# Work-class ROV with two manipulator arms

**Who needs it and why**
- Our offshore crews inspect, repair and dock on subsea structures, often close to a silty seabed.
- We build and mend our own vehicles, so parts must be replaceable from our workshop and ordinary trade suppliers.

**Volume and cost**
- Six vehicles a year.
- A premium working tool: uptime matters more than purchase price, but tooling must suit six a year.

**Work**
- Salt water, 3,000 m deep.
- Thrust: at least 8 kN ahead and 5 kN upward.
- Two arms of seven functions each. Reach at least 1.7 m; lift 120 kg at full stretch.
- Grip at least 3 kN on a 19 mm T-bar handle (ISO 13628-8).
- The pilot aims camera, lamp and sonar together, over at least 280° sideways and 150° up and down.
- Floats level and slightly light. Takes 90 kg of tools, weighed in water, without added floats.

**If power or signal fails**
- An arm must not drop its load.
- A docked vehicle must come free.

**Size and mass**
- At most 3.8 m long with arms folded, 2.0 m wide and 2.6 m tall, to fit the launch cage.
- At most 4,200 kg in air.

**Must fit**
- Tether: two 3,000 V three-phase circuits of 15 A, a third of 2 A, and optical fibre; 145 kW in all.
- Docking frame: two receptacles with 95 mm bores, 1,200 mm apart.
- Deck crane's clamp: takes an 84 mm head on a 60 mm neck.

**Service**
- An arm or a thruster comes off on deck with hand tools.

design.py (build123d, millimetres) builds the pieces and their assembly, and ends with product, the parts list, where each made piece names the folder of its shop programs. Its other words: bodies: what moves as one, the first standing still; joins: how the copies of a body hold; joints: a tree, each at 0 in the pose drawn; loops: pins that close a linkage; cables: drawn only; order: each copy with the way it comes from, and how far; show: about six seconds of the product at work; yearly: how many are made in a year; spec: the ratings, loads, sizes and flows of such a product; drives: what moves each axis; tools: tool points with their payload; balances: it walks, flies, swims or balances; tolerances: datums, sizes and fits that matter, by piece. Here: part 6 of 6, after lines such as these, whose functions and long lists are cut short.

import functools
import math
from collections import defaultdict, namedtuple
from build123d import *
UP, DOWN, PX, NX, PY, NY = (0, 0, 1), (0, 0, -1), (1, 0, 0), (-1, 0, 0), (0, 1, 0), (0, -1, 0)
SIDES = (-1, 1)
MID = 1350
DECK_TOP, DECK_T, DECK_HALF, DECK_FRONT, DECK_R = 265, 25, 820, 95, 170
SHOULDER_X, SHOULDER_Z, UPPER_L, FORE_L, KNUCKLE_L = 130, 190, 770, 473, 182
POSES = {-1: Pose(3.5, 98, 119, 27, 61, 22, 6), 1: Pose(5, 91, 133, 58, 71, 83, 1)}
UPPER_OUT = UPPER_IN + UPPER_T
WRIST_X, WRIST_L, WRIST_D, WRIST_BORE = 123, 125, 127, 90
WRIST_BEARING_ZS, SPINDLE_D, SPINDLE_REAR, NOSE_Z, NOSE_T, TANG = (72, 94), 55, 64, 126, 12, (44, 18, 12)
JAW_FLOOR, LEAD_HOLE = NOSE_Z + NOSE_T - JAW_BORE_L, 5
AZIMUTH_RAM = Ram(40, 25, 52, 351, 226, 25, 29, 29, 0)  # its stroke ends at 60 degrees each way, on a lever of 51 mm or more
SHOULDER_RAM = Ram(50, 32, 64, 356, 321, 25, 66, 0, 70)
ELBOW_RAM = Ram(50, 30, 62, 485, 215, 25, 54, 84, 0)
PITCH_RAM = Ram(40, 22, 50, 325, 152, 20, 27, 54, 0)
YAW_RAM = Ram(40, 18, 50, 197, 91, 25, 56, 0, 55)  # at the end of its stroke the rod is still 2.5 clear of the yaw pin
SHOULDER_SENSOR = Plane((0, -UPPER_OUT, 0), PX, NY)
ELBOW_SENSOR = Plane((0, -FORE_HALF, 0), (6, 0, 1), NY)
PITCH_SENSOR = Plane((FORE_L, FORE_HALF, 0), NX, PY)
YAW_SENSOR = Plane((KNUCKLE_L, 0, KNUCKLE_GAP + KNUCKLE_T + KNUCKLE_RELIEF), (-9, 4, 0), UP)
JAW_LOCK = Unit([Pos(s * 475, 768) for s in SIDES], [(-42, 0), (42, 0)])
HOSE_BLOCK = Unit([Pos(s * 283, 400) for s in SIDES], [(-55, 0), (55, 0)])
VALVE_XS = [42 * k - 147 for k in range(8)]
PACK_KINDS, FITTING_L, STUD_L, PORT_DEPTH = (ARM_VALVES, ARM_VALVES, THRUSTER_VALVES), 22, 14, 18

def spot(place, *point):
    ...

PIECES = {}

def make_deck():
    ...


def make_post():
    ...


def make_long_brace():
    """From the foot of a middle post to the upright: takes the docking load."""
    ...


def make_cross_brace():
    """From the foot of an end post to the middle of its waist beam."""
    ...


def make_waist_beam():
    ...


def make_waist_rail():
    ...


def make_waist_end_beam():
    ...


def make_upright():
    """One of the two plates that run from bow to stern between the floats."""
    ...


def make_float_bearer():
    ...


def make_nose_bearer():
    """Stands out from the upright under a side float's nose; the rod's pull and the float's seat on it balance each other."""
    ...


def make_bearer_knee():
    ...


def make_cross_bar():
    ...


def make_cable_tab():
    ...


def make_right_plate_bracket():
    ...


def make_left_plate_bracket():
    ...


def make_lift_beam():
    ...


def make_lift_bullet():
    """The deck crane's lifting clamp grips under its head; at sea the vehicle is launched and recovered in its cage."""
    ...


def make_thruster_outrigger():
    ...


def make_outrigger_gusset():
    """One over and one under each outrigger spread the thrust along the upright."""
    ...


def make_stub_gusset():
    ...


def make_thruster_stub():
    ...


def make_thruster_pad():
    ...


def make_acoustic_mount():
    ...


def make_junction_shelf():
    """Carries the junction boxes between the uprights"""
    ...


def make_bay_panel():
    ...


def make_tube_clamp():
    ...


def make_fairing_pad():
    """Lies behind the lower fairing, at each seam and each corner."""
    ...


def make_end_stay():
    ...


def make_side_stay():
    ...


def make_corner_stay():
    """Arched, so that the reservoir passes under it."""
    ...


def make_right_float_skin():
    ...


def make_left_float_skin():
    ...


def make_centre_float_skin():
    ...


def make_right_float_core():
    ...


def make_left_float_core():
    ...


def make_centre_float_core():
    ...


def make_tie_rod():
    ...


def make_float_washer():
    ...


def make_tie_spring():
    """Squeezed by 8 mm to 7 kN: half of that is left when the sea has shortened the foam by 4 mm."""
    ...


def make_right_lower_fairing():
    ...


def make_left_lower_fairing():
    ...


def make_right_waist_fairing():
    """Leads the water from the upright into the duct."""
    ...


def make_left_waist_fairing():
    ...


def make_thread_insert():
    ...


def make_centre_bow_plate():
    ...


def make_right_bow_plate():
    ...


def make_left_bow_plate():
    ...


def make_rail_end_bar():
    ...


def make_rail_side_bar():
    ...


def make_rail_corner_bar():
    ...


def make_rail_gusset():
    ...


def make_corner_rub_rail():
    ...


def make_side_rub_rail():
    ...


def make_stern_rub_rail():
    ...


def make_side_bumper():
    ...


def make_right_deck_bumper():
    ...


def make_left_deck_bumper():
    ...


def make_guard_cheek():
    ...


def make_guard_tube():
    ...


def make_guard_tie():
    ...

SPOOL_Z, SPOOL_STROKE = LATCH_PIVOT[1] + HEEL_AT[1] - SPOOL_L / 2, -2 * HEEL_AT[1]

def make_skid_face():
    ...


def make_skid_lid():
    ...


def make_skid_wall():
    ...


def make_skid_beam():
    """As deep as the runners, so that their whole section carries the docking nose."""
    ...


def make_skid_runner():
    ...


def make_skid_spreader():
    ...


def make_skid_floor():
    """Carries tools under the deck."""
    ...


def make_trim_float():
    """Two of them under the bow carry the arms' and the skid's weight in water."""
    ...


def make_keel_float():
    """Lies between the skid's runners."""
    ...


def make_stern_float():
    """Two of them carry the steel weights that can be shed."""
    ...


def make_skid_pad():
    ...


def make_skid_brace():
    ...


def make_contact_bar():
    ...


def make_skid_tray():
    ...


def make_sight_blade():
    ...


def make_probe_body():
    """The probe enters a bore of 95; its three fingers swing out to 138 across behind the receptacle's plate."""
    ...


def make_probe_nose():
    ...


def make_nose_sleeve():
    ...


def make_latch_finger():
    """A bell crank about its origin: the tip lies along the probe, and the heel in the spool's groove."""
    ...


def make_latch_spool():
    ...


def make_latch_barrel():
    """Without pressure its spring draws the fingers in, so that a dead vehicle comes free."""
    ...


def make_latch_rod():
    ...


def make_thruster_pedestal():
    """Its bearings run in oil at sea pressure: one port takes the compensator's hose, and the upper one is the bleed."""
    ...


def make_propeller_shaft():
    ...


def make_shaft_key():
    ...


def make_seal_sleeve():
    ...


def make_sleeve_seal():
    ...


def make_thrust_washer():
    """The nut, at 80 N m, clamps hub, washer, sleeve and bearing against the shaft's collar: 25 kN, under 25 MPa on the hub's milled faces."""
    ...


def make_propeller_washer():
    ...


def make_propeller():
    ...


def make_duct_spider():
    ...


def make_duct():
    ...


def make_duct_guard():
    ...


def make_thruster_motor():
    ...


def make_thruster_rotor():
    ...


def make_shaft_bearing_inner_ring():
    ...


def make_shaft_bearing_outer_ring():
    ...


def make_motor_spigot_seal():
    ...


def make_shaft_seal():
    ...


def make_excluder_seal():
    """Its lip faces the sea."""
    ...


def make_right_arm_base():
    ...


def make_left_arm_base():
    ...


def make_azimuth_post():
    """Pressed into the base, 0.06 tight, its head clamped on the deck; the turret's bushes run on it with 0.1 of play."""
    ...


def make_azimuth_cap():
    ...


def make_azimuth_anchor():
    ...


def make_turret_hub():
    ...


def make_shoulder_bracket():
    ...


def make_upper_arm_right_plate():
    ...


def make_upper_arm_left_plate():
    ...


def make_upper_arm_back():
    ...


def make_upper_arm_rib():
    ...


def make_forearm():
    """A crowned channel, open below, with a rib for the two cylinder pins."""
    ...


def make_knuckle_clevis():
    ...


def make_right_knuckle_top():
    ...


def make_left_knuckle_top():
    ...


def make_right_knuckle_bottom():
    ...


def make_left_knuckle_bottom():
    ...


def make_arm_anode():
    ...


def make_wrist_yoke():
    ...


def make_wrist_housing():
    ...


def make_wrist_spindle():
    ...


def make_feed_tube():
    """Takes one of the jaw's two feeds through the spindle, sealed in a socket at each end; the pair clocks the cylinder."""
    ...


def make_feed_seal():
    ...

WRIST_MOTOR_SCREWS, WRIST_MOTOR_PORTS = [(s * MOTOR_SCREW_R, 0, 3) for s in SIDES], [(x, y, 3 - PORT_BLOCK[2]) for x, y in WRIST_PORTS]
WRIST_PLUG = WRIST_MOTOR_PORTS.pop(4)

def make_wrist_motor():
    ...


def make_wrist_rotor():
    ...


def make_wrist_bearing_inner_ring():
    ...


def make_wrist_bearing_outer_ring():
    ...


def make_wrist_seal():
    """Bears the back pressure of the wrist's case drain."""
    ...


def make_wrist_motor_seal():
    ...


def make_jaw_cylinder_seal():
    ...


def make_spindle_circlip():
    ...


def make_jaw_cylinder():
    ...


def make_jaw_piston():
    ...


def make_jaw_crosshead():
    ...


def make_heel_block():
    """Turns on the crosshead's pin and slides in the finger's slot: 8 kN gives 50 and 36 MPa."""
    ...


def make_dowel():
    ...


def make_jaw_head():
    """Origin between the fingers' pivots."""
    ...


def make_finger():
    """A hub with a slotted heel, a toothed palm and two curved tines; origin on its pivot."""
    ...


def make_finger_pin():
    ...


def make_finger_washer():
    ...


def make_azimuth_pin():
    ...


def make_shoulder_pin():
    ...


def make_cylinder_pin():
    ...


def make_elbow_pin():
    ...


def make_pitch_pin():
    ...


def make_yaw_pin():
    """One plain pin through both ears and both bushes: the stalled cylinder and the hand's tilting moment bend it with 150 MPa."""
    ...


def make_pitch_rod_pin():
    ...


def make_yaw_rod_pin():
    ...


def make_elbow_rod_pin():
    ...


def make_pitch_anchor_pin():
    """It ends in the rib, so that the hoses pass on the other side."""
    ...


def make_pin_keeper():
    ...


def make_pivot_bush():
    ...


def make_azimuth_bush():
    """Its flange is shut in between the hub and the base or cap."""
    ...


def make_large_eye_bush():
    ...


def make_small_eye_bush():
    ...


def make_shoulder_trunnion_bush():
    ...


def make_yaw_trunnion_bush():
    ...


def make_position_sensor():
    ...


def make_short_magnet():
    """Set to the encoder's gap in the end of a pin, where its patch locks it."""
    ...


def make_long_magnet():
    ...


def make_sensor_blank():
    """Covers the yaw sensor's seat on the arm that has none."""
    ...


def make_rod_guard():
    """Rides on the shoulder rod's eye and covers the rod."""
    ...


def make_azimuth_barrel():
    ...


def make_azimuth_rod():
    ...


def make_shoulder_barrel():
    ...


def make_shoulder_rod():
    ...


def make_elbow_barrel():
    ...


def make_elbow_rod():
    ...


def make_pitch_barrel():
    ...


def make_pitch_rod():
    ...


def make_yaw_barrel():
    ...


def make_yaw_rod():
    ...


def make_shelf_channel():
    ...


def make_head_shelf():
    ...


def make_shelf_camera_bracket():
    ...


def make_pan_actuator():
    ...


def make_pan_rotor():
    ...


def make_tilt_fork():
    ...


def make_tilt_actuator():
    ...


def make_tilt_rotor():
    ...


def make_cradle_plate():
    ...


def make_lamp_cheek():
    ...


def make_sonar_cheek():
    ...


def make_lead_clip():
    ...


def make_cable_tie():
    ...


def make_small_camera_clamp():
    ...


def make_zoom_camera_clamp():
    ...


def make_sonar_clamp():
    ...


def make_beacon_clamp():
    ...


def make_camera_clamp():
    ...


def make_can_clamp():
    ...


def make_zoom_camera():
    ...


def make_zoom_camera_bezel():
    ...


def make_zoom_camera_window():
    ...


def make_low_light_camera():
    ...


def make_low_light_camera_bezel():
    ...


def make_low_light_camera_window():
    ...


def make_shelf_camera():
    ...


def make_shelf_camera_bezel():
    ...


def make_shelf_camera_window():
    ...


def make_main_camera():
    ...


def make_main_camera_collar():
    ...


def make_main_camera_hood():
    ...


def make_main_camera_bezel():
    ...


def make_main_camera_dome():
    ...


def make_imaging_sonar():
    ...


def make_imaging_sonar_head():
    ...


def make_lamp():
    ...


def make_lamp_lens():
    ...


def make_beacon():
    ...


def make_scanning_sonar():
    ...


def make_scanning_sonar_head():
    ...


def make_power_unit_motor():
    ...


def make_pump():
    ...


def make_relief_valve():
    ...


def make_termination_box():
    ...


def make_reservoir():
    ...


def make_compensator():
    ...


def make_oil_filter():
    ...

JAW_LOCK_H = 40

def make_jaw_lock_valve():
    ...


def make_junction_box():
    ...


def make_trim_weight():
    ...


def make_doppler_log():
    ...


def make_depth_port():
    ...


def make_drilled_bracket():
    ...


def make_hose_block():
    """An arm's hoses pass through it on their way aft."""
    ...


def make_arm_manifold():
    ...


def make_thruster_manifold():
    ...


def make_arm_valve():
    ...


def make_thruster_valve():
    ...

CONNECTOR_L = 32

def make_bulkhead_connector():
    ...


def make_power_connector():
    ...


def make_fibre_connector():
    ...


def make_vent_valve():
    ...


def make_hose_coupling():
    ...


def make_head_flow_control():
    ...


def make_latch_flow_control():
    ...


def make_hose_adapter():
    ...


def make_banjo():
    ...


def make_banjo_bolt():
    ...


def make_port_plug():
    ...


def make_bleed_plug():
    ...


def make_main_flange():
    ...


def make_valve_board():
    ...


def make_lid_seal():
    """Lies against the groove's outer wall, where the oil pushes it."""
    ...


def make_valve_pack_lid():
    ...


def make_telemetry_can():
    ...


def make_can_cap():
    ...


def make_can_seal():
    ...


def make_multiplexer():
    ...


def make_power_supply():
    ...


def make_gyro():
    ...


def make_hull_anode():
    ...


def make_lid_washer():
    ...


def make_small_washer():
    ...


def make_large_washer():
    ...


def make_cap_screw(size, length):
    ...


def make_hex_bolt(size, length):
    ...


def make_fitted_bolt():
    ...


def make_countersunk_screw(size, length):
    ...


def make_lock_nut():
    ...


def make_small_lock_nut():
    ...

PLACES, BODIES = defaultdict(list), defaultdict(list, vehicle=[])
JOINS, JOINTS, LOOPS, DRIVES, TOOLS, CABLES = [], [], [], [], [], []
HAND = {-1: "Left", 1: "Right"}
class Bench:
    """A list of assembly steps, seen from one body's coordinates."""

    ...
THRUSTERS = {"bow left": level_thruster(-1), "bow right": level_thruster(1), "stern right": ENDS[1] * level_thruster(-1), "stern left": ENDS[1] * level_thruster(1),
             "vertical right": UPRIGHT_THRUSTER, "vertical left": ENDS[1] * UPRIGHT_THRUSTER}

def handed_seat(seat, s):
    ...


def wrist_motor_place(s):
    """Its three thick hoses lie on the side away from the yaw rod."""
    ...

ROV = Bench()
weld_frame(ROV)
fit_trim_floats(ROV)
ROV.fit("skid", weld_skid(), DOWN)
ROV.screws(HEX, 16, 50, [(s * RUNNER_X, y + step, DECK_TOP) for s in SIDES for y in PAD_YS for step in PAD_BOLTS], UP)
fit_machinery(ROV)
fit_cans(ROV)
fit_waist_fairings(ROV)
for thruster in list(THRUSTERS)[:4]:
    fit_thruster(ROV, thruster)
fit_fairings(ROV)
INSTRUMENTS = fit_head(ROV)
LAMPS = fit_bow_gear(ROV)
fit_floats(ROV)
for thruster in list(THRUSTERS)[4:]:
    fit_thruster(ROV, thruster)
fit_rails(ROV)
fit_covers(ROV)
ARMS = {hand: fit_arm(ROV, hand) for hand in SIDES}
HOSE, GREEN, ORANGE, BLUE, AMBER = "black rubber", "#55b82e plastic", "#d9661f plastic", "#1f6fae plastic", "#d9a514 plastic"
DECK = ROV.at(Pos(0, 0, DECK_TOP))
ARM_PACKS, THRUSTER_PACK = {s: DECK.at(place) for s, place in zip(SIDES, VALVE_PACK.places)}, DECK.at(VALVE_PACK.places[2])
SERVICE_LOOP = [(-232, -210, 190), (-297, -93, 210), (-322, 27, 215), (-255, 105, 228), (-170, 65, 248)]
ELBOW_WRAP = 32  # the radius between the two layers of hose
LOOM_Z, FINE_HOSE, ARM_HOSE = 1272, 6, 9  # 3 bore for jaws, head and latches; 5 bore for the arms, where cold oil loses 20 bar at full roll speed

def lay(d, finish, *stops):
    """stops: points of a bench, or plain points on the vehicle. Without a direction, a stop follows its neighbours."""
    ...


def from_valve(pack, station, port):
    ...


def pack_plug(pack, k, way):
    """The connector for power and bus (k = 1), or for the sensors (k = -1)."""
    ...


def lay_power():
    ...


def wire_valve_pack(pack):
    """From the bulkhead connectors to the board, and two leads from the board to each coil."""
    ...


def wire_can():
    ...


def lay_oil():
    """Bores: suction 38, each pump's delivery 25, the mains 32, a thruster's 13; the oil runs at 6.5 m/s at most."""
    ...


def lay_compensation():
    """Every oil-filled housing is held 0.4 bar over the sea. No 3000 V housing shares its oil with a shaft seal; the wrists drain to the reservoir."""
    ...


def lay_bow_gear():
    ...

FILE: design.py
def lay_arm(s):
    """Twelve hoses, the wrist's drain and its sensor lead rise behind the turret, and lie in two layers round shoulder and elbow."""
    base, turret, upper, fore, knuckle, yoke = ARMS[s]
    pack, block, lock = ARM_PACKS[s], DECK.at(HOSE_BLOCK.places[s > 0]), DECK.at(JAW_LOCK.places[s > 0])
    barrel = lambda name: Bench(f"{HAND[s].lower()} {name.lower()} barrel", PLACES[f"{name} barrel"][s > 0])
    wrist = yoke.at(wrist_motor_place(s))
    azimuth = lambda x: ROV.via(spot(barrel("Azimuth").frame, x, 0, 0) + Vector(0, 0, AZIMUTH_RAM.tube / 2), DOWN)

    def to_shoulder(k, y, z):
        """The k-th line of the bundle, which enters the upper arm at (y, z)."""
        a, b = 9.5 * (k % 3 - 1), 9.5 * (k // 3 - 1)
        middle = [Vector(x, s * out, up + b) for x, out, up in SERVICE_LOOP]
        loop = [base.via(p + (after - before).cross(Vector(UP)).normalized() * s * a) for before, p, after in zip(middle[:1] + middle, middle, middle[1:] + middle[-1:])]
        return [(s * 400, 735 + a, 350 + b), (s * (320 + a), 660 + a, 335 + b), block.via((s * a, 70, 36 + b), NY), block.via((s * a, -5 + b, 85), (0, -1, 3)), *loop,
                base.via((-95, 0.6 * y + s * 15, 262 + b)), turret.via((25, 0.8 * y, 260 + z), (4, 0, 1)), upper.via((135, y, 22 + z), (8, 0, 1))]

    def to_forearm(y, z):
        out, r = y - s * (7 - z / 2), ELBOW_WRAP + 0.8 * z  # past the forearm's rib; the outer layer lies in the inner one's hollows
        wrap = [fore.at(Rot(0, -POSES[s].elbow * k / 3, 0)).via((0, out, r), PX) for k in (2, 1)]
        return [upper.via((220, y, 43 + z), PX), upper.via((545, y, 43 + z), PX), upper.via((625, y, 26 + z), PX), upper.via((UPPER_L, out, r), PX), *wrap, fore.via((0, out, r), PX), fore.via((140, out, 30 + z), PX)]

    def round_yaw(mouth, length):
        """Round the yaw pin, on the side away from the rod, to a coupling on the wrist motor."""
        r, z = 29 + 0.3 * mouth[0], 0.5 * s * mouth[1]
        slant = (1, s * (mouth[0] - r) / 70, z / 70)
        return [knuckle.via((KNUCKLE_L - 40, s * (r + 4), 0.8 * z), PX), yoke.at(Rot(0, 0, s * POSES[s].yaw / 2)).via((0, s * r, z), PX), yoke.via((8, s * (r - 2), 1.1 * z), slant), wrist.via(Vector(mouth) - Vector(0, 0, length), UP)]

    def to_wrist(k, lane, z, mouth, length):
        a, b, y = s * mouth[0] / 3, s * mouth[1] / 3, -s * lane
        return [*to_shoulder(k, y, z), *to_forearm(y, z), fore.via((350, s * 42 + a, 20 + b), PX), knuckle.via((30, s * 42 + a, b), PX), *round_yaw(mouth, length)]

    roll_a, drain, roll_b, jaw_a, jaw_b = WRIST_MOTOR_PORTS
    for station, name in enumerate(("Azimuth", "Shoulder", "Elbow", "Pitch", "Yaw", "Roll", "Jaw")):
        for port in SIDES:
            k, x, rise = 2 * station + (port > 0) - 2, VALVE_XS[station], 45 + ARM_HOSE * station
            way = [from_valve(pack, station, port), pack.via((x - 45, port * 150, rise), NX)]
            way += [] if port == s else [pack.via((-265, port * 90, rise + 10)), pack.via((-260, -port * 120, rise + 10))]
            lane, z = 29 + ARM_HOSE * (6 - station), port * ARM_HOSE / 2
            y = {"Shoulder": 16 + z, "Elbow": -16 + z}.get(name, -s * lane)
            if name == "Azimuth":
                way += [(s * 480, 640, 400), (s * 450, 560 - 40 * (port + 1), 435), azimuth(120 + 50 * port)]
            elif name == "Shoulder" and s > 0:
                loop = lambda k: [upper.via((x + k, out, z)) for x, out, z in ((190, 135, 85), (215, 190, 30), (175, 215, -40), (155, 175, -90), (190, 120, -100))]
                way += [*to_shoulder(k, y, 0)[:-2], turret.via((-20, 70 + 3 * port, 270)), turret.via((45, 125 + 3 * port, 285)), *loop(3 * port), barrel(name).via((250 + 8 * port, -SHOULDER_RAM.tube / 2, 0), (-1, 1, 0))]
                if port > 0:
                    lay(22, HOSE, *loop(0))  # spiral wrap
            elif name == "Shoulder":
                way += [*to_shoulder(k, y, 0), upper.via((420, y + 10, 22), PX), barrel(name).via((0, -10 * port, SHOULDER_RAM.tube / 2 + 1), DOWN)]
            elif name == "Elbow":
                way += [*to_shoulder(k, y, 0), upper.via((160, y - 8, 28)), upper.via((215, y - 16, 46), PX), barrel(name).via((95 + 15 * port, 0, ELBOW_RAM.tube / 2), (1, 0, -1))]
            elif name == "Pitch":
                way += [*to_shoulder(k, y, z), *to_forearm(y, z), barrel(name).via((170 + 20 * port, -s * PITCH_RAM.tube / 2, 0), (0, s, 0))]
            elif name == "Yaw":
                way += [*to_shoulder(k, y, z), *to_forearm(y, z), fore.via((240, y - s * 6, 24 + z), PX), fore.via((325, y - s * 10, 22 + z), PX), barrel(name).via((-30, 8 * port, s * (YAW_RAM.tube / 2 + 1)), (1, 2, -3 * s))]
            elif name == "Roll":
                way += to_wrist(k, lane, z, roll_b if port > 0 else roll_a, FITTING_L)
            else:
                lay(FINE_HOSE, HOSE, *way, lock.via((s * 14, 8 * port, JAW_LOCK_H), DOWN))
                way = [lock.via((-s * 14, 8 * port, JAW_LOCK_H), UP), *to_wrist(k, lane, z, jaw_b if port > 0 else jaw_a, FITTING_L)]
            lay(FINE_HOSE if name == "Jaw" else ARM_HOSE, HOSE, *way)
    lay(ARM_HOSE, AMBER, ROV.via((s * 40, MID - 100, DECK_TOP + 560), UP), (s * 110, 1050, 880), (s * 190, 800, 800), (s * 330, 780, 520), *to_wrist(12, 21, -4.5, drain, FITTING_L))  # case drain, at the reservoir's pressure
    spindle = yoke.at(Pos(WRIST_X, 0), f"{HAND[s].lower()} hand")
    lay(2, BLUE, *(spindle.via((x, 0, 0)) for x in (SPINDLE_REAR - TANG[2] - 0.5, JAW_FLOOR)))  # from the wrist's slip ring to the jaw's sensor

    # The sensor bus runs from the pack to the azimuth cylinder, through any pivot encoders, and ends in the wrist
    lay(5, HOSE, pack_plug(pack, -1, PX), pack.via((260, s * 80, 165)), pack.via((150, s * 140, 165), NX), (s * 470, 700, 430), azimuth(45))
    if s > 0:
        lay(5, HOSE, azimuth(55)[:2] + [Vector(UP)], *to_wrist(13, 21, 4.5, WRIST_PLUG, CONNECTOR_L)[1:])
        return
    plug = lambda link, seat, k: link.at(seat.location).via((104, 0, 20 + 8 * k), (k, 0, 0))
    lay(5, HOSE, azimuth(55)[:2] + [Vector(UP)], *to_shoulder(13, -70, 0)[1:-2], turret.via((-10, -90, 255)), turret.via((60, -140, 250)), upper.via((130, -140, 60)), upper.via((165, -130, 25)), plug(upper, SHOULDER_SENSOR, -1))
    beside = -UPPER_OUT - 6  # round the back of the elbow, so that straightening it gives slack; the bight takes the rest of the fold
    wrap = [upper.via((UPPER_L, beside, 38), PX), *(fore.at(Rot(0, -POSES[s].elbow * k / 2, 0)).via((0, beside, 38), PX) for k in (1, 0))]
    lay(5, HOSE, plug(upper, SHOULDER_SENSOR, 1), upper.via((230, beside, 36), PX), upper.via((560, beside, 20), PX), *wrap, fore.via((135, beside, 66), PX), fore.via((160, -112, 42), DOWN), plug(fore, ELBOW_SENSOR, -1))
    lay(5, HOSE, plug(fore, ELBOW_SENSOR, 1), fore.via((200, -106, -66)), fore.via((250, 0, -84)), fore.via((300, 106, -58)), plug(fore, PITCH_SENSOR, -1))
    yaw = handed_seat(YAW_SENSOR, s)
    across_pitch = [fore.via((330, -28, 22), PX), fore.via((FORE_L - 40, -28, 6), PX), knuckle.via((40, -28, 18), PX)]  # with the hoses, through the pivot's axis
    lay(5, HOSE, plug(fore, PITCH_SENSOR, 1), fore.via((325, 116, -35)), fore.via((290, 75, -70)), fore.via((270, 5, -35)), fore.via((285, -14, 8)), *across_pitch,
        knuckle.via((112, -52, 22)), knuckle.via((122, -95, 25)), knuckle.via((85, -108, 60)), knuckle.via((55, -68, 73)), plug(knuckle, yaw, -1))
    lay(5, HOSE, plug(knuckle, yaw, 1), knuckle.via((50, -80, 87)), knuckle.via((85, -120, 50)), knuckle.via((118, -100, 5)), knuckle.via((115, -50, 0)), *round_yaw(WRIST_PLUG, CONNECTOR_L))


lay_power()
for valve_pack in (*ARM_PACKS.values(), THRUSTER_PACK):
    wire_valve_pack(valve_pack)
wire_can()
lay_oil()
lay_compensation()
lay_bow_gear()
for hand in SIDES:
    lay_arm(hand)


def copies(name, piece):
    return [place * piece for place in PLACES[name]]


if __name__ == "__main__":
    assembly = Compound(children=[
        *copies("Deck", make_deck()),  # Deck
        *copies("Post", make_post()),  # Post
        *copies("Waist beam", make_waist_beam()),  # Waist beam
        *copies("Cross brace", make_cross_brace()),  # Cross brace
        *copies("Long brace", make_long_brace()),  # Long brace
        *copies("Waist rail", make_waist_rail()),  # Waist rail
        *copies("Waist end beam", make_waist_end_beam()),  # Waist end beam
        *copies("End stay", make_end_stay()),  # End stay
        *copies("Fairing pad", make_fairing_pad()),  # Fairing pad
        *copies("Side stay", make_side_stay()),  # Side stay
        *copies("Corner stay", make_corner_stay()),  # Corner stay
        *copies("Junction shelf", make_junction_shelf()),  # Junction shelf
        *copies("Upright", make_upright()),  # Upright
        *copies("Lift beam", make_lift_beam()),  # Lift beam
        *copies("Float bearer", make_float_bearer()),  # Float bearer
        *copies("Bearer knee", make_bearer_knee()),  # Bearer knee
        *copies("Nose bearer", make_nose_bearer()),  # Nose bearer
        *copies("Cross bar", make_cross_bar()),  # Cross bar
        *copies("Thruster outrigger", make_thruster_outrigger()),  # Thruster outrigger
        *copies("Outrigger gusset", make_outrigger_gusset()),  # Outrigger gusset
        *copies("Thruster pad", make_thruster_pad()),  # Thruster pad
        *copies("Rail end bar", make_rail_end_bar()),  # Rail end bar
        *copies("Left plate bracket", make_left_plate_bracket()),  # Left plate bracket
        *copies("Cable tab", make_cable_tab()),  # Cable tab
        *copies("Right plate bracket", make_right_plate_bracket()),  # Right plate bracket
        *copies("Thruster stub", make_thruster_stub()),  # Thruster stub
        *copies("Stub gusset", make_stub_gusset()),  # Stub gusset
        *copies("Shelf channel", make_shelf_channel()),  # Shelf channel
        *copies("Acoustic mount", make_acoustic_mount()),  # Acoustic mount
        *copies("Bay panel", make_bay_panel()),  # Bay panel
        *copies("Tube clamp", make_tube_clamp()),  # Tube clamp
        *copies("Skid beam", make_skid_beam()),  # Skid beam
        *copies("Skid runner", make_skid_runner()),  # Skid runner
        *copies("Skid spreader", make_skid_spreader()),  # Skid spreader
        *copies("Skid floor", make_skid_floor()),  # Skid floor
        *copies("Skid tray", make_skid_tray()),  # Skid tray
        *copies("Contact bar", make_contact_bar()),  # Contact bar
        *copies("Sight blade", make_sight_blade()),  # Sight blade
        *copies("Skid pad", make_skid_pad()),  # Skid pad
        *copies("Skid wall", make_skid_wall()),  # Skid wall
        *copies("Skid brace", make_skid_brace()),  # Skid brace
        *copies("Skid lid", make_skid_lid()),  # Skid lid
        *copies("Skid face", make_skid_face()),  # Skid face
        *copies("Probe body", make_probe_body()),  # Probe body
        *copies("Latch barrel", make_latch_barrel()),  # Latch barrel
        *copies("Latch rod", make_latch_rod()),  # Latch rod
        *copies("Latch spool", make_latch_spool()),  # Latch spool
        *copies("Latch finger", make_latch_finger()),  # Latch finger
        *copies("Dowel", make_dowel()),  # Dowel
        *copies("Probe nose", make_probe_nose()),  # Probe nose
        *copies("Nose sleeve", make_nose_sleeve()),  # Nose sleeve
        *copies("Trim float", make_trim_float()),  # Trim float
        *copies("Keel float", make_keel_float()),  # Keel float
        *copies("Stern float", make_stern_float()),  # Stern float
        *copies("Small washer", make_small_washer()),  # Small washer
        *copies("Reservoir", make_reservoir()),  # Reservoir
        *copies("Power unit motor", make_power_unit_motor()),  # Power unit motor
        *copies("Pump", make_pump()),  # Pump
        *copies("Relief valve", make_relief_valve()),  # Relief valve
        *copies("Hull anode", make_hull_anode()),  # Hull anode
        *copies("Compensator", make_compensator()),  # Compensator
        *copies("Oil filter", make_oil_filter()),  # Oil filter
        *copies("Jaw lock valve", make_jaw_lock_valve()),  # Jaw lock valve
        *copies("Arm manifold", make_arm_manifold()),  # Arm manifold
        *copies("Arm valve", make_arm_valve()),  # Arm valve
        *copies("Bulkhead connector", make_bulkhead_connector()),  # Bulkhead connector
        *copies("Hose coupling", make_hose_coupling()),  # Hose coupling
        *copies("Head flow control", make_head_flow_control()),  # Head flow control
        *copies("Port plug", make_port_plug()),  # Port plug
        *copies("Hose adapter", make_hose_adapter()),  # Hose adapter
        *copies("Banjo", make_banjo()),  # Banjo
        *copies("Banjo bolt", make_banjo_bolt()),  # Banjo bolt
        *copies("Valve board", make_valve_board()),  # Valve board
        *copies("Lid seal", make_lid_seal()),  # Lid seal
        *copies("Lid washer", make_lid_washer()),  # Lid washer
        *copies("Valve pack lid", make_valve_pack_lid()),  # Valve pack lid
        *copies("Vent valve", make_vent_valve()),  # Vent valve
        *copies("Thruster manifold", make_thruster_manifold()),  # Thruster manifold
        *copies("Thruster valve", make_thruster_valve()),  # Thruster valve
        *copies("Main flange", make_main_flange()),  # Main flange
        *copies("Latch flow control", make_latch_flow_control()),  # Latch flow control
        *copies("Termination box", make_termination_box()),  # Termination box
        *copies("Trim weight", make_trim_weight()),  # Trim weight
        *copies("Hose block", make_hose_block()),  # Hose block
        *copies("Drilled bracket", make_drilled_bracket()),  # Drilled bracket
        *copies("Doppler log", make_doppler_log()),  # Doppler log
        *copies("Depth port", make_depth_port()),  # Depth port
        *copies("Gyro", make_gyro()),  # Gyro
        *copies("Can clamp", make_can_clamp()),  # Can clamp
        *copies("Telemetry can", make_telemetry_can()),  # Telemetry can
        *copies("Can cap", make_can_cap()),  # Can cap
        *copies("Can seal", make_can_seal()),  # Can seal
        *copies("Fibre connector", make_fibre_connector()),  # Fibre connector
        *copies("Multiplexer", make_multiplexer()),  # Multiplexer
        *copies("Power connector", make_power_connector()),  # Power connector
        *copies("Power supply", make_power_supply()),  # Power supply
        *copies("Junction box", make_junction_box()),  # Junction box
        *copies("Left waist fairing", make_left_waist_fairing()),  # Left waist fairing
        *copies("Thread insert", make_thread_insert()),  # Thread insert
        *copies("Right waist fairing", make_right_waist_fairing()),  # Right waist fairing
        *copies("Thruster pedestal", make_thruster_pedestal()),  # Thruster pedestal
        *copies("Propeller shaft", make_propeller_shaft()),  # Propeller shaft
        *copies("Shaft bearing inner ring", make_shaft_bearing_inner_ring()),  # Shaft bearing inner ring
        *copies("Shaft bearing outer ring", make_shaft_bearing_outer_ring()),  # Shaft bearing outer ring
        *copies("Shaft key", make_shaft_key()),  # Shaft key
        *copies("Shaft seal", make_shaft_seal()),  # Shaft seal
        *copies("Excluder seal", make_excluder_seal()),  # Excluder seal
        *copies("Seal sleeve", make_seal_sleeve()),  # Seal sleeve
        *copies("Sleeve seal", make_sleeve_seal()),  # Sleeve seal
        *copies("Thrust washer", make_thrust_washer()),  # Thrust washer
        *copies("Bleed plug", make_bleed_plug()),  # Bleed plug
        *copies("Thruster motor", make_thruster_motor()),  # Thruster motor
        *copies("Thruster rotor", make_thruster_rotor()),  # Thruster rotor
        *copies("Motor spigot seal", make_motor_spigot_seal()),  # Motor spigot seal
        *copies("Duct spider", make_duct_spider()),  # Duct spider
        *copies("Propeller", make_propeller()),  # Propeller
        *copies("Propeller washer", make_propeller_washer()),  # Propeller washer
        *copies("Lock nut", make_lock_nut()),  # Lock nut
        *copies("Duct", make_duct()),  # Duct
        *copies("Duct guard", make_duct_guard()),  # Duct guard
        *copies("Left lower fairing", make_left_lower_fairing()),  # Left lower fairing
        *copies("Right lower fairing", make_right_lower_fairing()),  # Right lower fairing
        *copies("Head shelf", make_head_shelf()),  # Head shelf
        *copies("Shelf camera bracket", make_shelf_camera_bracket()),  # Shelf camera bracket
        *copies("Pan actuator", make_pan_actuator()),  # Pan actuator
        *copies("Pan rotor", make_pan_rotor()),  # Pan rotor
        *copies("Shelf camera", make_shelf_camera()),  # Shelf camera
        *copies("Shelf camera bezel", make_shelf_camera_bezel()),  # Shelf camera bezel
        *copies("Shelf camera window", make_shelf_camera_window()),  # Shelf camera window
        *copies("Small camera clamp", make_small_camera_clamp()),  # Small camera clamp
        *copies("Lead clip", make_lead_clip()),  # Lead clip

        *copies("Tilt fork", make_tilt_fork()),  # Tilt fork
        *copies("Cradle plate", make_cradle_plate()),  # Cradle plate
        *copies("Main camera", make_main_camera()),  # Main camera
        *copies("Main camera collar", make_main_camera_collar()),  # Main camera collar
        *copies("Main camera hood", make_main_camera_hood()),  # Main camera hood
        *copies("Main camera bezel", make_main_camera_bezel()),  # Main camera bezel
        *copies("Main camera dome", make_main_camera_dome()),  # Main camera dome
        *copies("Camera clamp", make_camera_clamp()),  # Camera clamp
        *copies("Tilt rotor", make_tilt_rotor()),  # Tilt rotor
        *copies("Tilt actuator", make_tilt_actuator()),  # Tilt actuator
        *copies("Lamp cheek", make_lamp_cheek()),  # Lamp cheek
        *copies("Zoom camera", make_zoom_camera()),  # Zoom camera
        *copies("Zoom camera bezel", make_zoom_camera_bezel()),  # Zoom camera bezel
        *copies("Zoom camera window", make_zoom_camera_window()),  # Zoom camera window
        *copies("Zoom camera clamp", make_zoom_camera_clamp()),  # Zoom camera clamp
        *copies("Lamp", make_lamp()),  # Lamp
        *copies("Lamp lens", make_lamp_lens()),  # Lamp lens
        *copies("Sonar cheek", make_sonar_cheek()),  # Sonar cheek
        *copies("Low light camera", make_low_light_camera()),  # Low light camera
        *copies("Low light camera bezel", make_low_light_camera_bezel()),  # Low light camera bezel
        *copies("Low light camera window", make_low_light_camera_window()),  # Low light camera window
        *copies("Imaging sonar", make_imaging_sonar()),  # Imaging sonar
        *copies("Imaging sonar head", make_imaging_sonar_head()),  # Imaging sonar head
        *copies("Cable tie", make_cable_tie()),  # Cable tie
        *copies("Beacon", make_beacon()),  # Beacon
        *copies("Beacon clamp", make_beacon_clamp()),  # Beacon clamp
        *copies("Scanning sonar", make_scanning_sonar()),  # Scanning sonar
        *copies("Scanning sonar head", make_scanning_sonar_head()),  # Scanning sonar head
        *copies("Sonar clamp", make_sonar_clamp()),  # Sonar clamp
        *copies("Guard cheek", make_guard_cheek()),  # Guard cheek
        *copies("Guard tube", make_guard_tube()),  # Guard tube
        *copies("Guard tie", make_guard_tie()),  # Guard tie
        *copies("Centre float skin", make_centre_float_skin()),  # Centre float skin
        *copies("Centre float core", make_centre_float_core()),  # Centre float core
        *copies("Tie rod", make_tie_rod()),  # Tie rod
        *copies("Float washer", make_float_washer()),  # Float washer
        *copies("Tie spring", make_tie_spring()),  # Tie spring
        *copies("Left float skin", make_left_float_skin()),  # Left float skin
        *copies("Left float core", make_left_float_core()),  # Left float core
        *copies("Right float skin", make_right_float_skin()),  # Right float skin
        *copies("Right float core", make_right_float_core()),  # Right float core
        *copies("Lift bullet", make_lift_bullet()),  # Lift bullet
        *copies("Rail side bar", make_rail_side_bar()),  # Rail side bar
        *copies("Rail corner bar", make_rail_corner_bar()),  # Rail corner bar
        *copies("Rail gusset", make_rail_gusset()),  # Rail gusset
        *copies("Small lock nut", make_small_lock_nut()),  # Small lock nut
        *copies("Corner rub rail", make_corner_rub_rail()),  # Corner rub rail
        *copies("Side rub rail", make_side_rub_rail()),  # Side rub rail
        *copies("Left deck bumper", make_left_deck_bumper()),  # Left deck bumper
        *copies("Large washer", make_large_washer()),  # Large washer
        *copies("Right deck bumper", make_right_deck_bumper()),  # Right deck bumper
        *copies("Side bumper", make_side_bumper()),  # Side bumper
        *copies("Stern rub rail", make_stern_rub_rail()),  # Stern rub rail
        *copies("Centre bow plate", make_centre_bow_plate()),  # Centre bow plate
        *copies("Left bow plate", make_left_bow_plate()),  # Left bow plate
        *copies("Right bow plate", make_right_bow_plate()),  # Right bow plate
        *copies("Azimuth barrel", make_azimuth_barrel()),  # Azimuth barrel
        *copies("Azimuth rod", make_azimuth_rod()),  # Azimuth rod
        *copies("Large eye bush", make_large_eye_bush()),  # Large eye bush
        *copies("Shoulder barrel", make_shoulder_barrel()),  # Shoulder barrel
        *copies("Shoulder rod", make_shoulder_rod()),  # Shoulder rod
        *copies("Elbow barrel", make_elbow_barrel()),  # Elbow barrel
        *copies("Elbow rod", make_elbow_rod()),  # Elbow rod
        *copies("Pitch barrel", make_pitch_barrel()),  # Pitch barrel
        *copies("Pitch rod", make_pitch_rod()),  # Pitch rod
        *copies("Small eye bush", make_small_eye_bush()),  # Small eye bush
        *copies("Yaw barrel", make_yaw_barrel()),  # Yaw barrel
        *copies("Yaw rod", make_yaw_rod()),  # Yaw rod
        *copies("Left arm base", make_left_arm_base()),  # Left arm base
        *copies("Azimuth post", make_azimuth_post()),  # Azimuth post
        *copies("Azimuth anchor", make_azimuth_anchor()),  # Azimuth anchor
        *copies("Turret hub", make_turret_hub()),  # Turret hub
        *copies("Azimuth bush", make_azimuth_bush()),  # Azimuth bush
        *copies("Shoulder bracket", make_shoulder_bracket()),  # Shoulder bracket
        *copies("Azimuth cap", make_azimuth_cap()),  # Azimuth cap
        *copies("Azimuth pin", make_azimuth_pin()),  # Azimuth pin
        *copies("Pin keeper", make_pin_keeper()),  # Pin keeper
        *copies("Upper arm back", make_upper_arm_back()),  # Upper arm back
        *copies("Upper arm rib", make_upper_arm_rib()),  # Upper arm rib
        *copies("Shoulder trunnion bush", make_shoulder_trunnion_bush()),  # Shoulder trunnion bush
        *copies("Upper arm left plate", make_upper_arm_left_plate()),  # Upper arm left plate
        *copies("Pivot bush", make_pivot_bush()),  # Pivot bush
        *copies("Upper arm right plate", make_upper_arm_right_plate()),  # Upper arm right plate
        *copies("Shoulder pin", make_shoulder_pin()),  # Shoulder pin
        *copies("Cylinder pin", make_cylinder_pin()),  # Cylinder pin
        *copies("Rod guard", make_rod_guard()),  # Rod guard
        *copies("Forearm", make_forearm()),  # Forearm
        *copies("Pitch anchor pin", make_pitch_anchor_pin()),  # Pitch anchor pin
        *copies("Elbow rod pin", make_elbow_rod_pin()),  # Elbow rod pin
        *copies("Elbow pin", make_elbow_pin()),  # Elbow pin
        *copies("Left knuckle bottom", make_left_knuckle_bottom()),  # Left knuckle bottom
        *copies("Knuckle clevis", make_knuckle_clevis()),  # Knuckle clevis
        *copies("Fitted bolt", make_fitted_bolt()),  # Fitted bolt
        *copies("Left knuckle top", make_left_knuckle_top()),  # Left knuckle top
        *copies("Yaw trunnion bush", make_yaw_trunnion_bush()),  # Yaw trunnion bush
        *copies("Arm anode", make_arm_anode()),  # Arm anode
        *copies("Pitch pin", make_pitch_pin()),  # Pitch pin
        *copies("Pitch rod pin", make_pitch_rod_pin()),  # Pitch rod pin
        *copies("Wrist yoke", make_wrist_yoke()),  # Wrist yoke
        *copies("Wrist motor", make_wrist_motor()),  # Wrist motor
        *copies("Wrist rotor", make_wrist_rotor()),  # Wrist rotor
        *copies("Wrist motor seal", make_wrist_motor_seal()),  # Wrist motor seal
        *copies("Wrist housing", make_wrist_housing()),  # Wrist housing
        *copies("Wrist bearing inner ring", make_wrist_bearing_inner_ring()),  # Wrist bearing inner ring
        *copies("Wrist bearing outer ring", make_wrist_bearing_outer_ring()),  # Wrist bearing outer ring
        *copies("Wrist seal", make_wrist_seal()),  # Wrist seal
        *copies("Wrist spindle", make_wrist_spindle()),  # Wrist spindle
        *copies("Spindle circlip", make_spindle_circlip()),  # Spindle circlip
        *copies("Jaw cylinder", make_jaw_cylinder()),  # Jaw cylinder
        *copies("Jaw piston", make_jaw_piston()),  # Jaw piston
        *copies("Jaw cylinder seal", make_jaw_cylinder_seal()),  # Jaw cylinder seal
        *copies("Feed tube", make_feed_tube()),  # Feed tube
        *copies("Feed seal", make_feed_seal()),  # Feed seal
        *copies("Jaw head", make_jaw_head()),  # Jaw head
        *copies("Jaw crosshead", make_jaw_crosshead()),  # Jaw crosshead
        *copies("Heel block", make_heel_block()),  # Heel block
        *copies("Finger", make_finger()),  # Finger
        *copies("Finger pin", make_finger_pin()),  # Finger pin
        *copies("Finger washer", make_finger_washer()),  # Finger washer
        *copies("Yaw pin", make_yaw_pin()),  # Yaw pin
        *copies("Yaw rod pin", make_yaw_rod_pin()),  # Yaw rod pin
        *copies("Short magnet", make_short_magnet()),  # Short magnet
        *copies("Position sensor", make_position_sensor()),  # Position sensor
        *copies("Long magnet", make_long_magnet()),  # Long magnet
        *copies("Right arm base", make_right_arm_base()),  # Right arm base
        *copies("Right knuckle bottom", make_right_knuckle_bottom()),  # Right knuckle bottom
        *copies("Right knuckle top", make_right_knuckle_top()),  # Right knuckle top
        *copies("Sensor blank", make_sensor_blank()),  # Sensor blank
        *copies("Cap screw M3x8", make_cap_screw(3, 8)),  # Cap screw M3x8
        *copies("Cap screw M6x12", make_cap_screw(6, 12)),  # Cap screw M6x12
        *copies("Cap screw M6x16", make_cap_screw(6, 16)),  # Cap screw M6x16
        *copies("Cap screw M6x20", make_cap_screw(6, 20)),  # Cap screw M6x20
        *copies("Cap screw M6x25", make_cap_screw(6, 25)),  # Cap screw M6x25
        *copies("Cap screw M6x35", make_cap_screw(6, 35)),  # Cap screw M6x35
        *copies("Cap screw M6x40", make_cap_screw(6, 40)),  # Cap screw M6x40
        *copies("Cap screw M6x45", make_cap_screw(6, 45)),  # Cap screw M6x45
        *copies("Cap screw M6x60", make_cap_screw(6, 60)),  # Cap screw M6x60
        *copies("Cap screw M8x12", make_cap_screw(8, 12)),  # Cap screw M8x12
        *copies("Cap screw M8x25", make_cap_screw(8, 25)),  # Cap screw M8x25
        *copies("Cap screw M8x30", make_cap_screw(8, 30)),  # Cap screw M8x30
        *copies("Cap screw M8x35", make_cap_screw(8, 35)),  # Cap screw M8x35
        *copies("Cap screw M8x40", make_cap_screw(8, 40)),  # Cap screw M8x40
        *copies("Cap screw M8x50", make_cap_screw(8, 50)),  # Cap screw M8x50
        *copies("Cap screw M8x60", make_cap_screw(8, 60)),  # Cap screw M8x60
        *copies("Cap screw M10x25", make_cap_screw(10, 25)),  # Cap screw M10x25
        *copies("Cap screw M10x30", make_cap_screw(10, 30)),  # Cap screw M10x30
        *copies("Cap screw M10x35", make_cap_screw(10, 35)),  # Cap screw M10x35
        *copies("Cap screw M12x40", make_cap_screw(12, 40)),  # Cap screw M12x40
        *copies("Cap screw M12x55", make_cap_screw(12, 55)),  # Cap screw M12x55
        *copies("Countersunk screw M6x10", make_countersunk_screw(6, 10)),  # Countersunk screw M6x10
        *copies("Countersunk screw M6x20", make_countersunk_screw(6, 20)),  # Countersunk screw M6x20
        *copies("Countersunk screw M8x20", make_countersunk_screw(8, 20)),  # Countersunk screw M8x20
        *copies("Countersunk screw M8x30", make_countersunk_screw(8, 30)),  # Countersunk screw M8x30
        *copies("Countersunk screw M8x40", make_countersunk_screw(8, 40)),  # Countersunk screw M8x40
        *copies("Hex bolt M8x16", make_hex_bolt(8, 16)),  # Hex bolt M8x16
        *copies("Hex bolt M8x20", make_hex_bolt(8, 20)),  # Hex bolt M8x20
        *copies("Hex bolt M8x35", make_hex_bolt(8, 35)),  # Hex bolt M8x35
        *copies("Hex bolt M8x40", make_hex_bolt(8, 40)),  # Hex bolt M8x40
        *copies("Hex bolt M10x30", make_hex_bolt(10, 30)),  # Hex bolt M10x30
        *copies("Hex bolt M10x50", make_hex_bolt(10, 50)),  # Hex bolt M10x50
        *copies("Hex bolt M12x20", make_hex_bolt(12, 20)),  # Hex bolt M12x20
        *copies("Hex bolt M12x25", make_hex_bolt(12, 25)),  # Hex bolt M12x25
        *copies("Hex bolt M12x35", make_hex_bolt(12, 35)),  # Hex bolt M12x35
        *copies("Hex bolt M12x40", make_hex_bolt(12, 40)),  # Hex bolt M12x40
        *copies("Hex bolt M12x60", make_hex_bolt(12, 60)),  # Hex bolt M12x60
        *copies("Hex bolt M12x70", make_hex_bolt(12, 70)),  # Hex bolt M12x70
        *copies("Hex bolt M12x90", make_hex_bolt(12, 90)),  # Hex bolt M12x90
        *copies("Hex bolt M12x120", make_hex_bolt(12, 120)),  # Hex bolt M12x120
        *copies("Hex bolt M16x35", make_hex_bolt(16, 35)),  # Hex bolt M16x35
        *copies("Hex bolt M16x50", make_hex_bolt(16, 50)),  # Hex bolt M16x50
        *copies("Hex bolt M16x60", make_hex_bolt(16, 60)),  # Hex bolt M16x60
    ])


def arm_move(s, **angles):
    """Joint values that take an arm to these angles."""
    return {f"{HAND[s].lower()} {axis}": angle - getattr(POSES[s], axis) for axis, angle in angles.items()}


def thrust(turns):
    return {f"{name} thruster": 360 * turns for name in THRUSTERS}


def latches(stroke):
    return {f"{hand.lower()} latch": stroke for hand in HAND.values()}


product = {
    "name": "Work-class underwater ROV with two manipulator arms",
    "yearly": 6,
    "balances": True,  # it swims
    "pieces": PIECES,
    "bodies": dict(BODIES),
    "joins": JOINS,
    "joints": JOINTS,
    "loops": LOOPS[::-1],
    "drives": DRIVES,
    "tools": TOOLS,

    # Supply rails
    #   3000 V three-phase, 2 x 15 A: two tether circuits, each with its own contactor at the surface, through the termination box to one 63 kW pump motor each
    #   3000 V, 2 A: a third circuit, to the box's transformer, so that instruments and lamps live while the pumps stand
    #   120 V, 9 A: that transformer to the power supply in the telemetry can
    #   24 V: from the supply's own fuses by one lead to each junction box (lamps 20 A, cameras 5 A, instruments 15 A); in the boxes each socket is fused and switched
    #   Earth: the tether's earth core to the termination box, and on to a stud of its own in the deck
    #   207 bar oil, 2 x 175 L/min: pumps, each with a relief valve, to the pressure filter and on to the three valve packs;
    #     back by return filter and reservoir, which also takes the case drains of pumps, thrusters and wrists
    #   0.4 bar over the sea, four compensators: bow motor; valve packs and junction boxes; stern motor and termination box; thruster bearings
    # Drivers and inputs
    #   Each valve pack has one valve board (24 V 2.2 A and RS485 by its blue lead) with eight coil drivers, and two leads to each coil
    #   Stern pack: six thruster motors, two hoses each, and their speed sensors on the board's six inputs; two probe latches, one hose each
    #   Side packs: seven functions of one arm and one axis of the head, two hoses each. The board's sensor bus (24 V 0.5 A, RS485) reads
    #     azimuth, roll and jaw, and on the left arm also the four pivot encoders; the right arm's other pivots run at set rates
    #   Lamp box: seven lamps, 2.5 A each. Camera box: four cameras. Each box has a data lead to the multiplexer, whose fibre joins the tether
    #   Instrument box: sonars, beacon, gyro, Doppler log, head encoders, oil level, the motors' sensors and the valve packs
    # Stop: the button and insulation monitors at the surface open the motors' contactors, which stops both pumps.
    #   Without 24 V or signal the valves centre, lock valves hold the arms' cylinders up to their reliefs' setting, and the latches' springs free the probes.
    #   Roll has no brake yet, and a leak between a jaw and its lock valve on the deck slackens the grip
    "cables": CABLES,
    # Dowel and fitted-bolt holes are reamed through both pieces, with the pins in their bores
    "tolerances": {"together": [["Upper arm back", part] for part in ("Upper arm rib", "Upper arm left plate", "Upper arm right plate")]
                   + [["Knuckle clevis", f"{hand} knuckle {plate}"] for hand in HAND.values() for plate in ("top", "bottom")]},
    "order": ROV.steps,
    "show": [
        {"move": {**arm_move(-1, azimuth=-25, shoulder=60, elbow=70, pitch=10, yaw=10), **arm_move(1, azimuth=25, shoulder=60, elbow=80, pitch=10, yaw=10), "left jaw": 13, "right jaw": 16, **latches(SPOOL_STROKE), "head pan": -25, **thrust(1)}, "seconds": 2},
        {"move": {**arm_move(-1, azimuth=8, shoulder=35, elbow=40, pitch=15, yaw=15, roll=90), **arm_move(1, azimuth=5, shoulder=45, elbow=50, pitch=-15, yaw=-10, roll=0), "head pan": 15, "head tilt": -15, **thrust(2)}, "seconds": 1.5},
        {"move": {"left jaw": -2, "right jaw": 1, **thrust(3)}, "seconds": 0.8},
        {"move": {**arm_move(-1, shoulder=55, elbow=65, roll=270), **arm_move(1, shoulder=60, elbow=70, roll=-90), "head pan": 0, **thrust(4)}, "seconds": 1.5},
        {"move": {**{d["joint"]: 0 for d in DRIVES}, **thrust(5)}, "seconds": 2},
    ],
    "spec": {"grams": 3720000, "depth_m": 3000, "volts": 3000, "watts": 145000, "use": "subsea, salt water"},
}
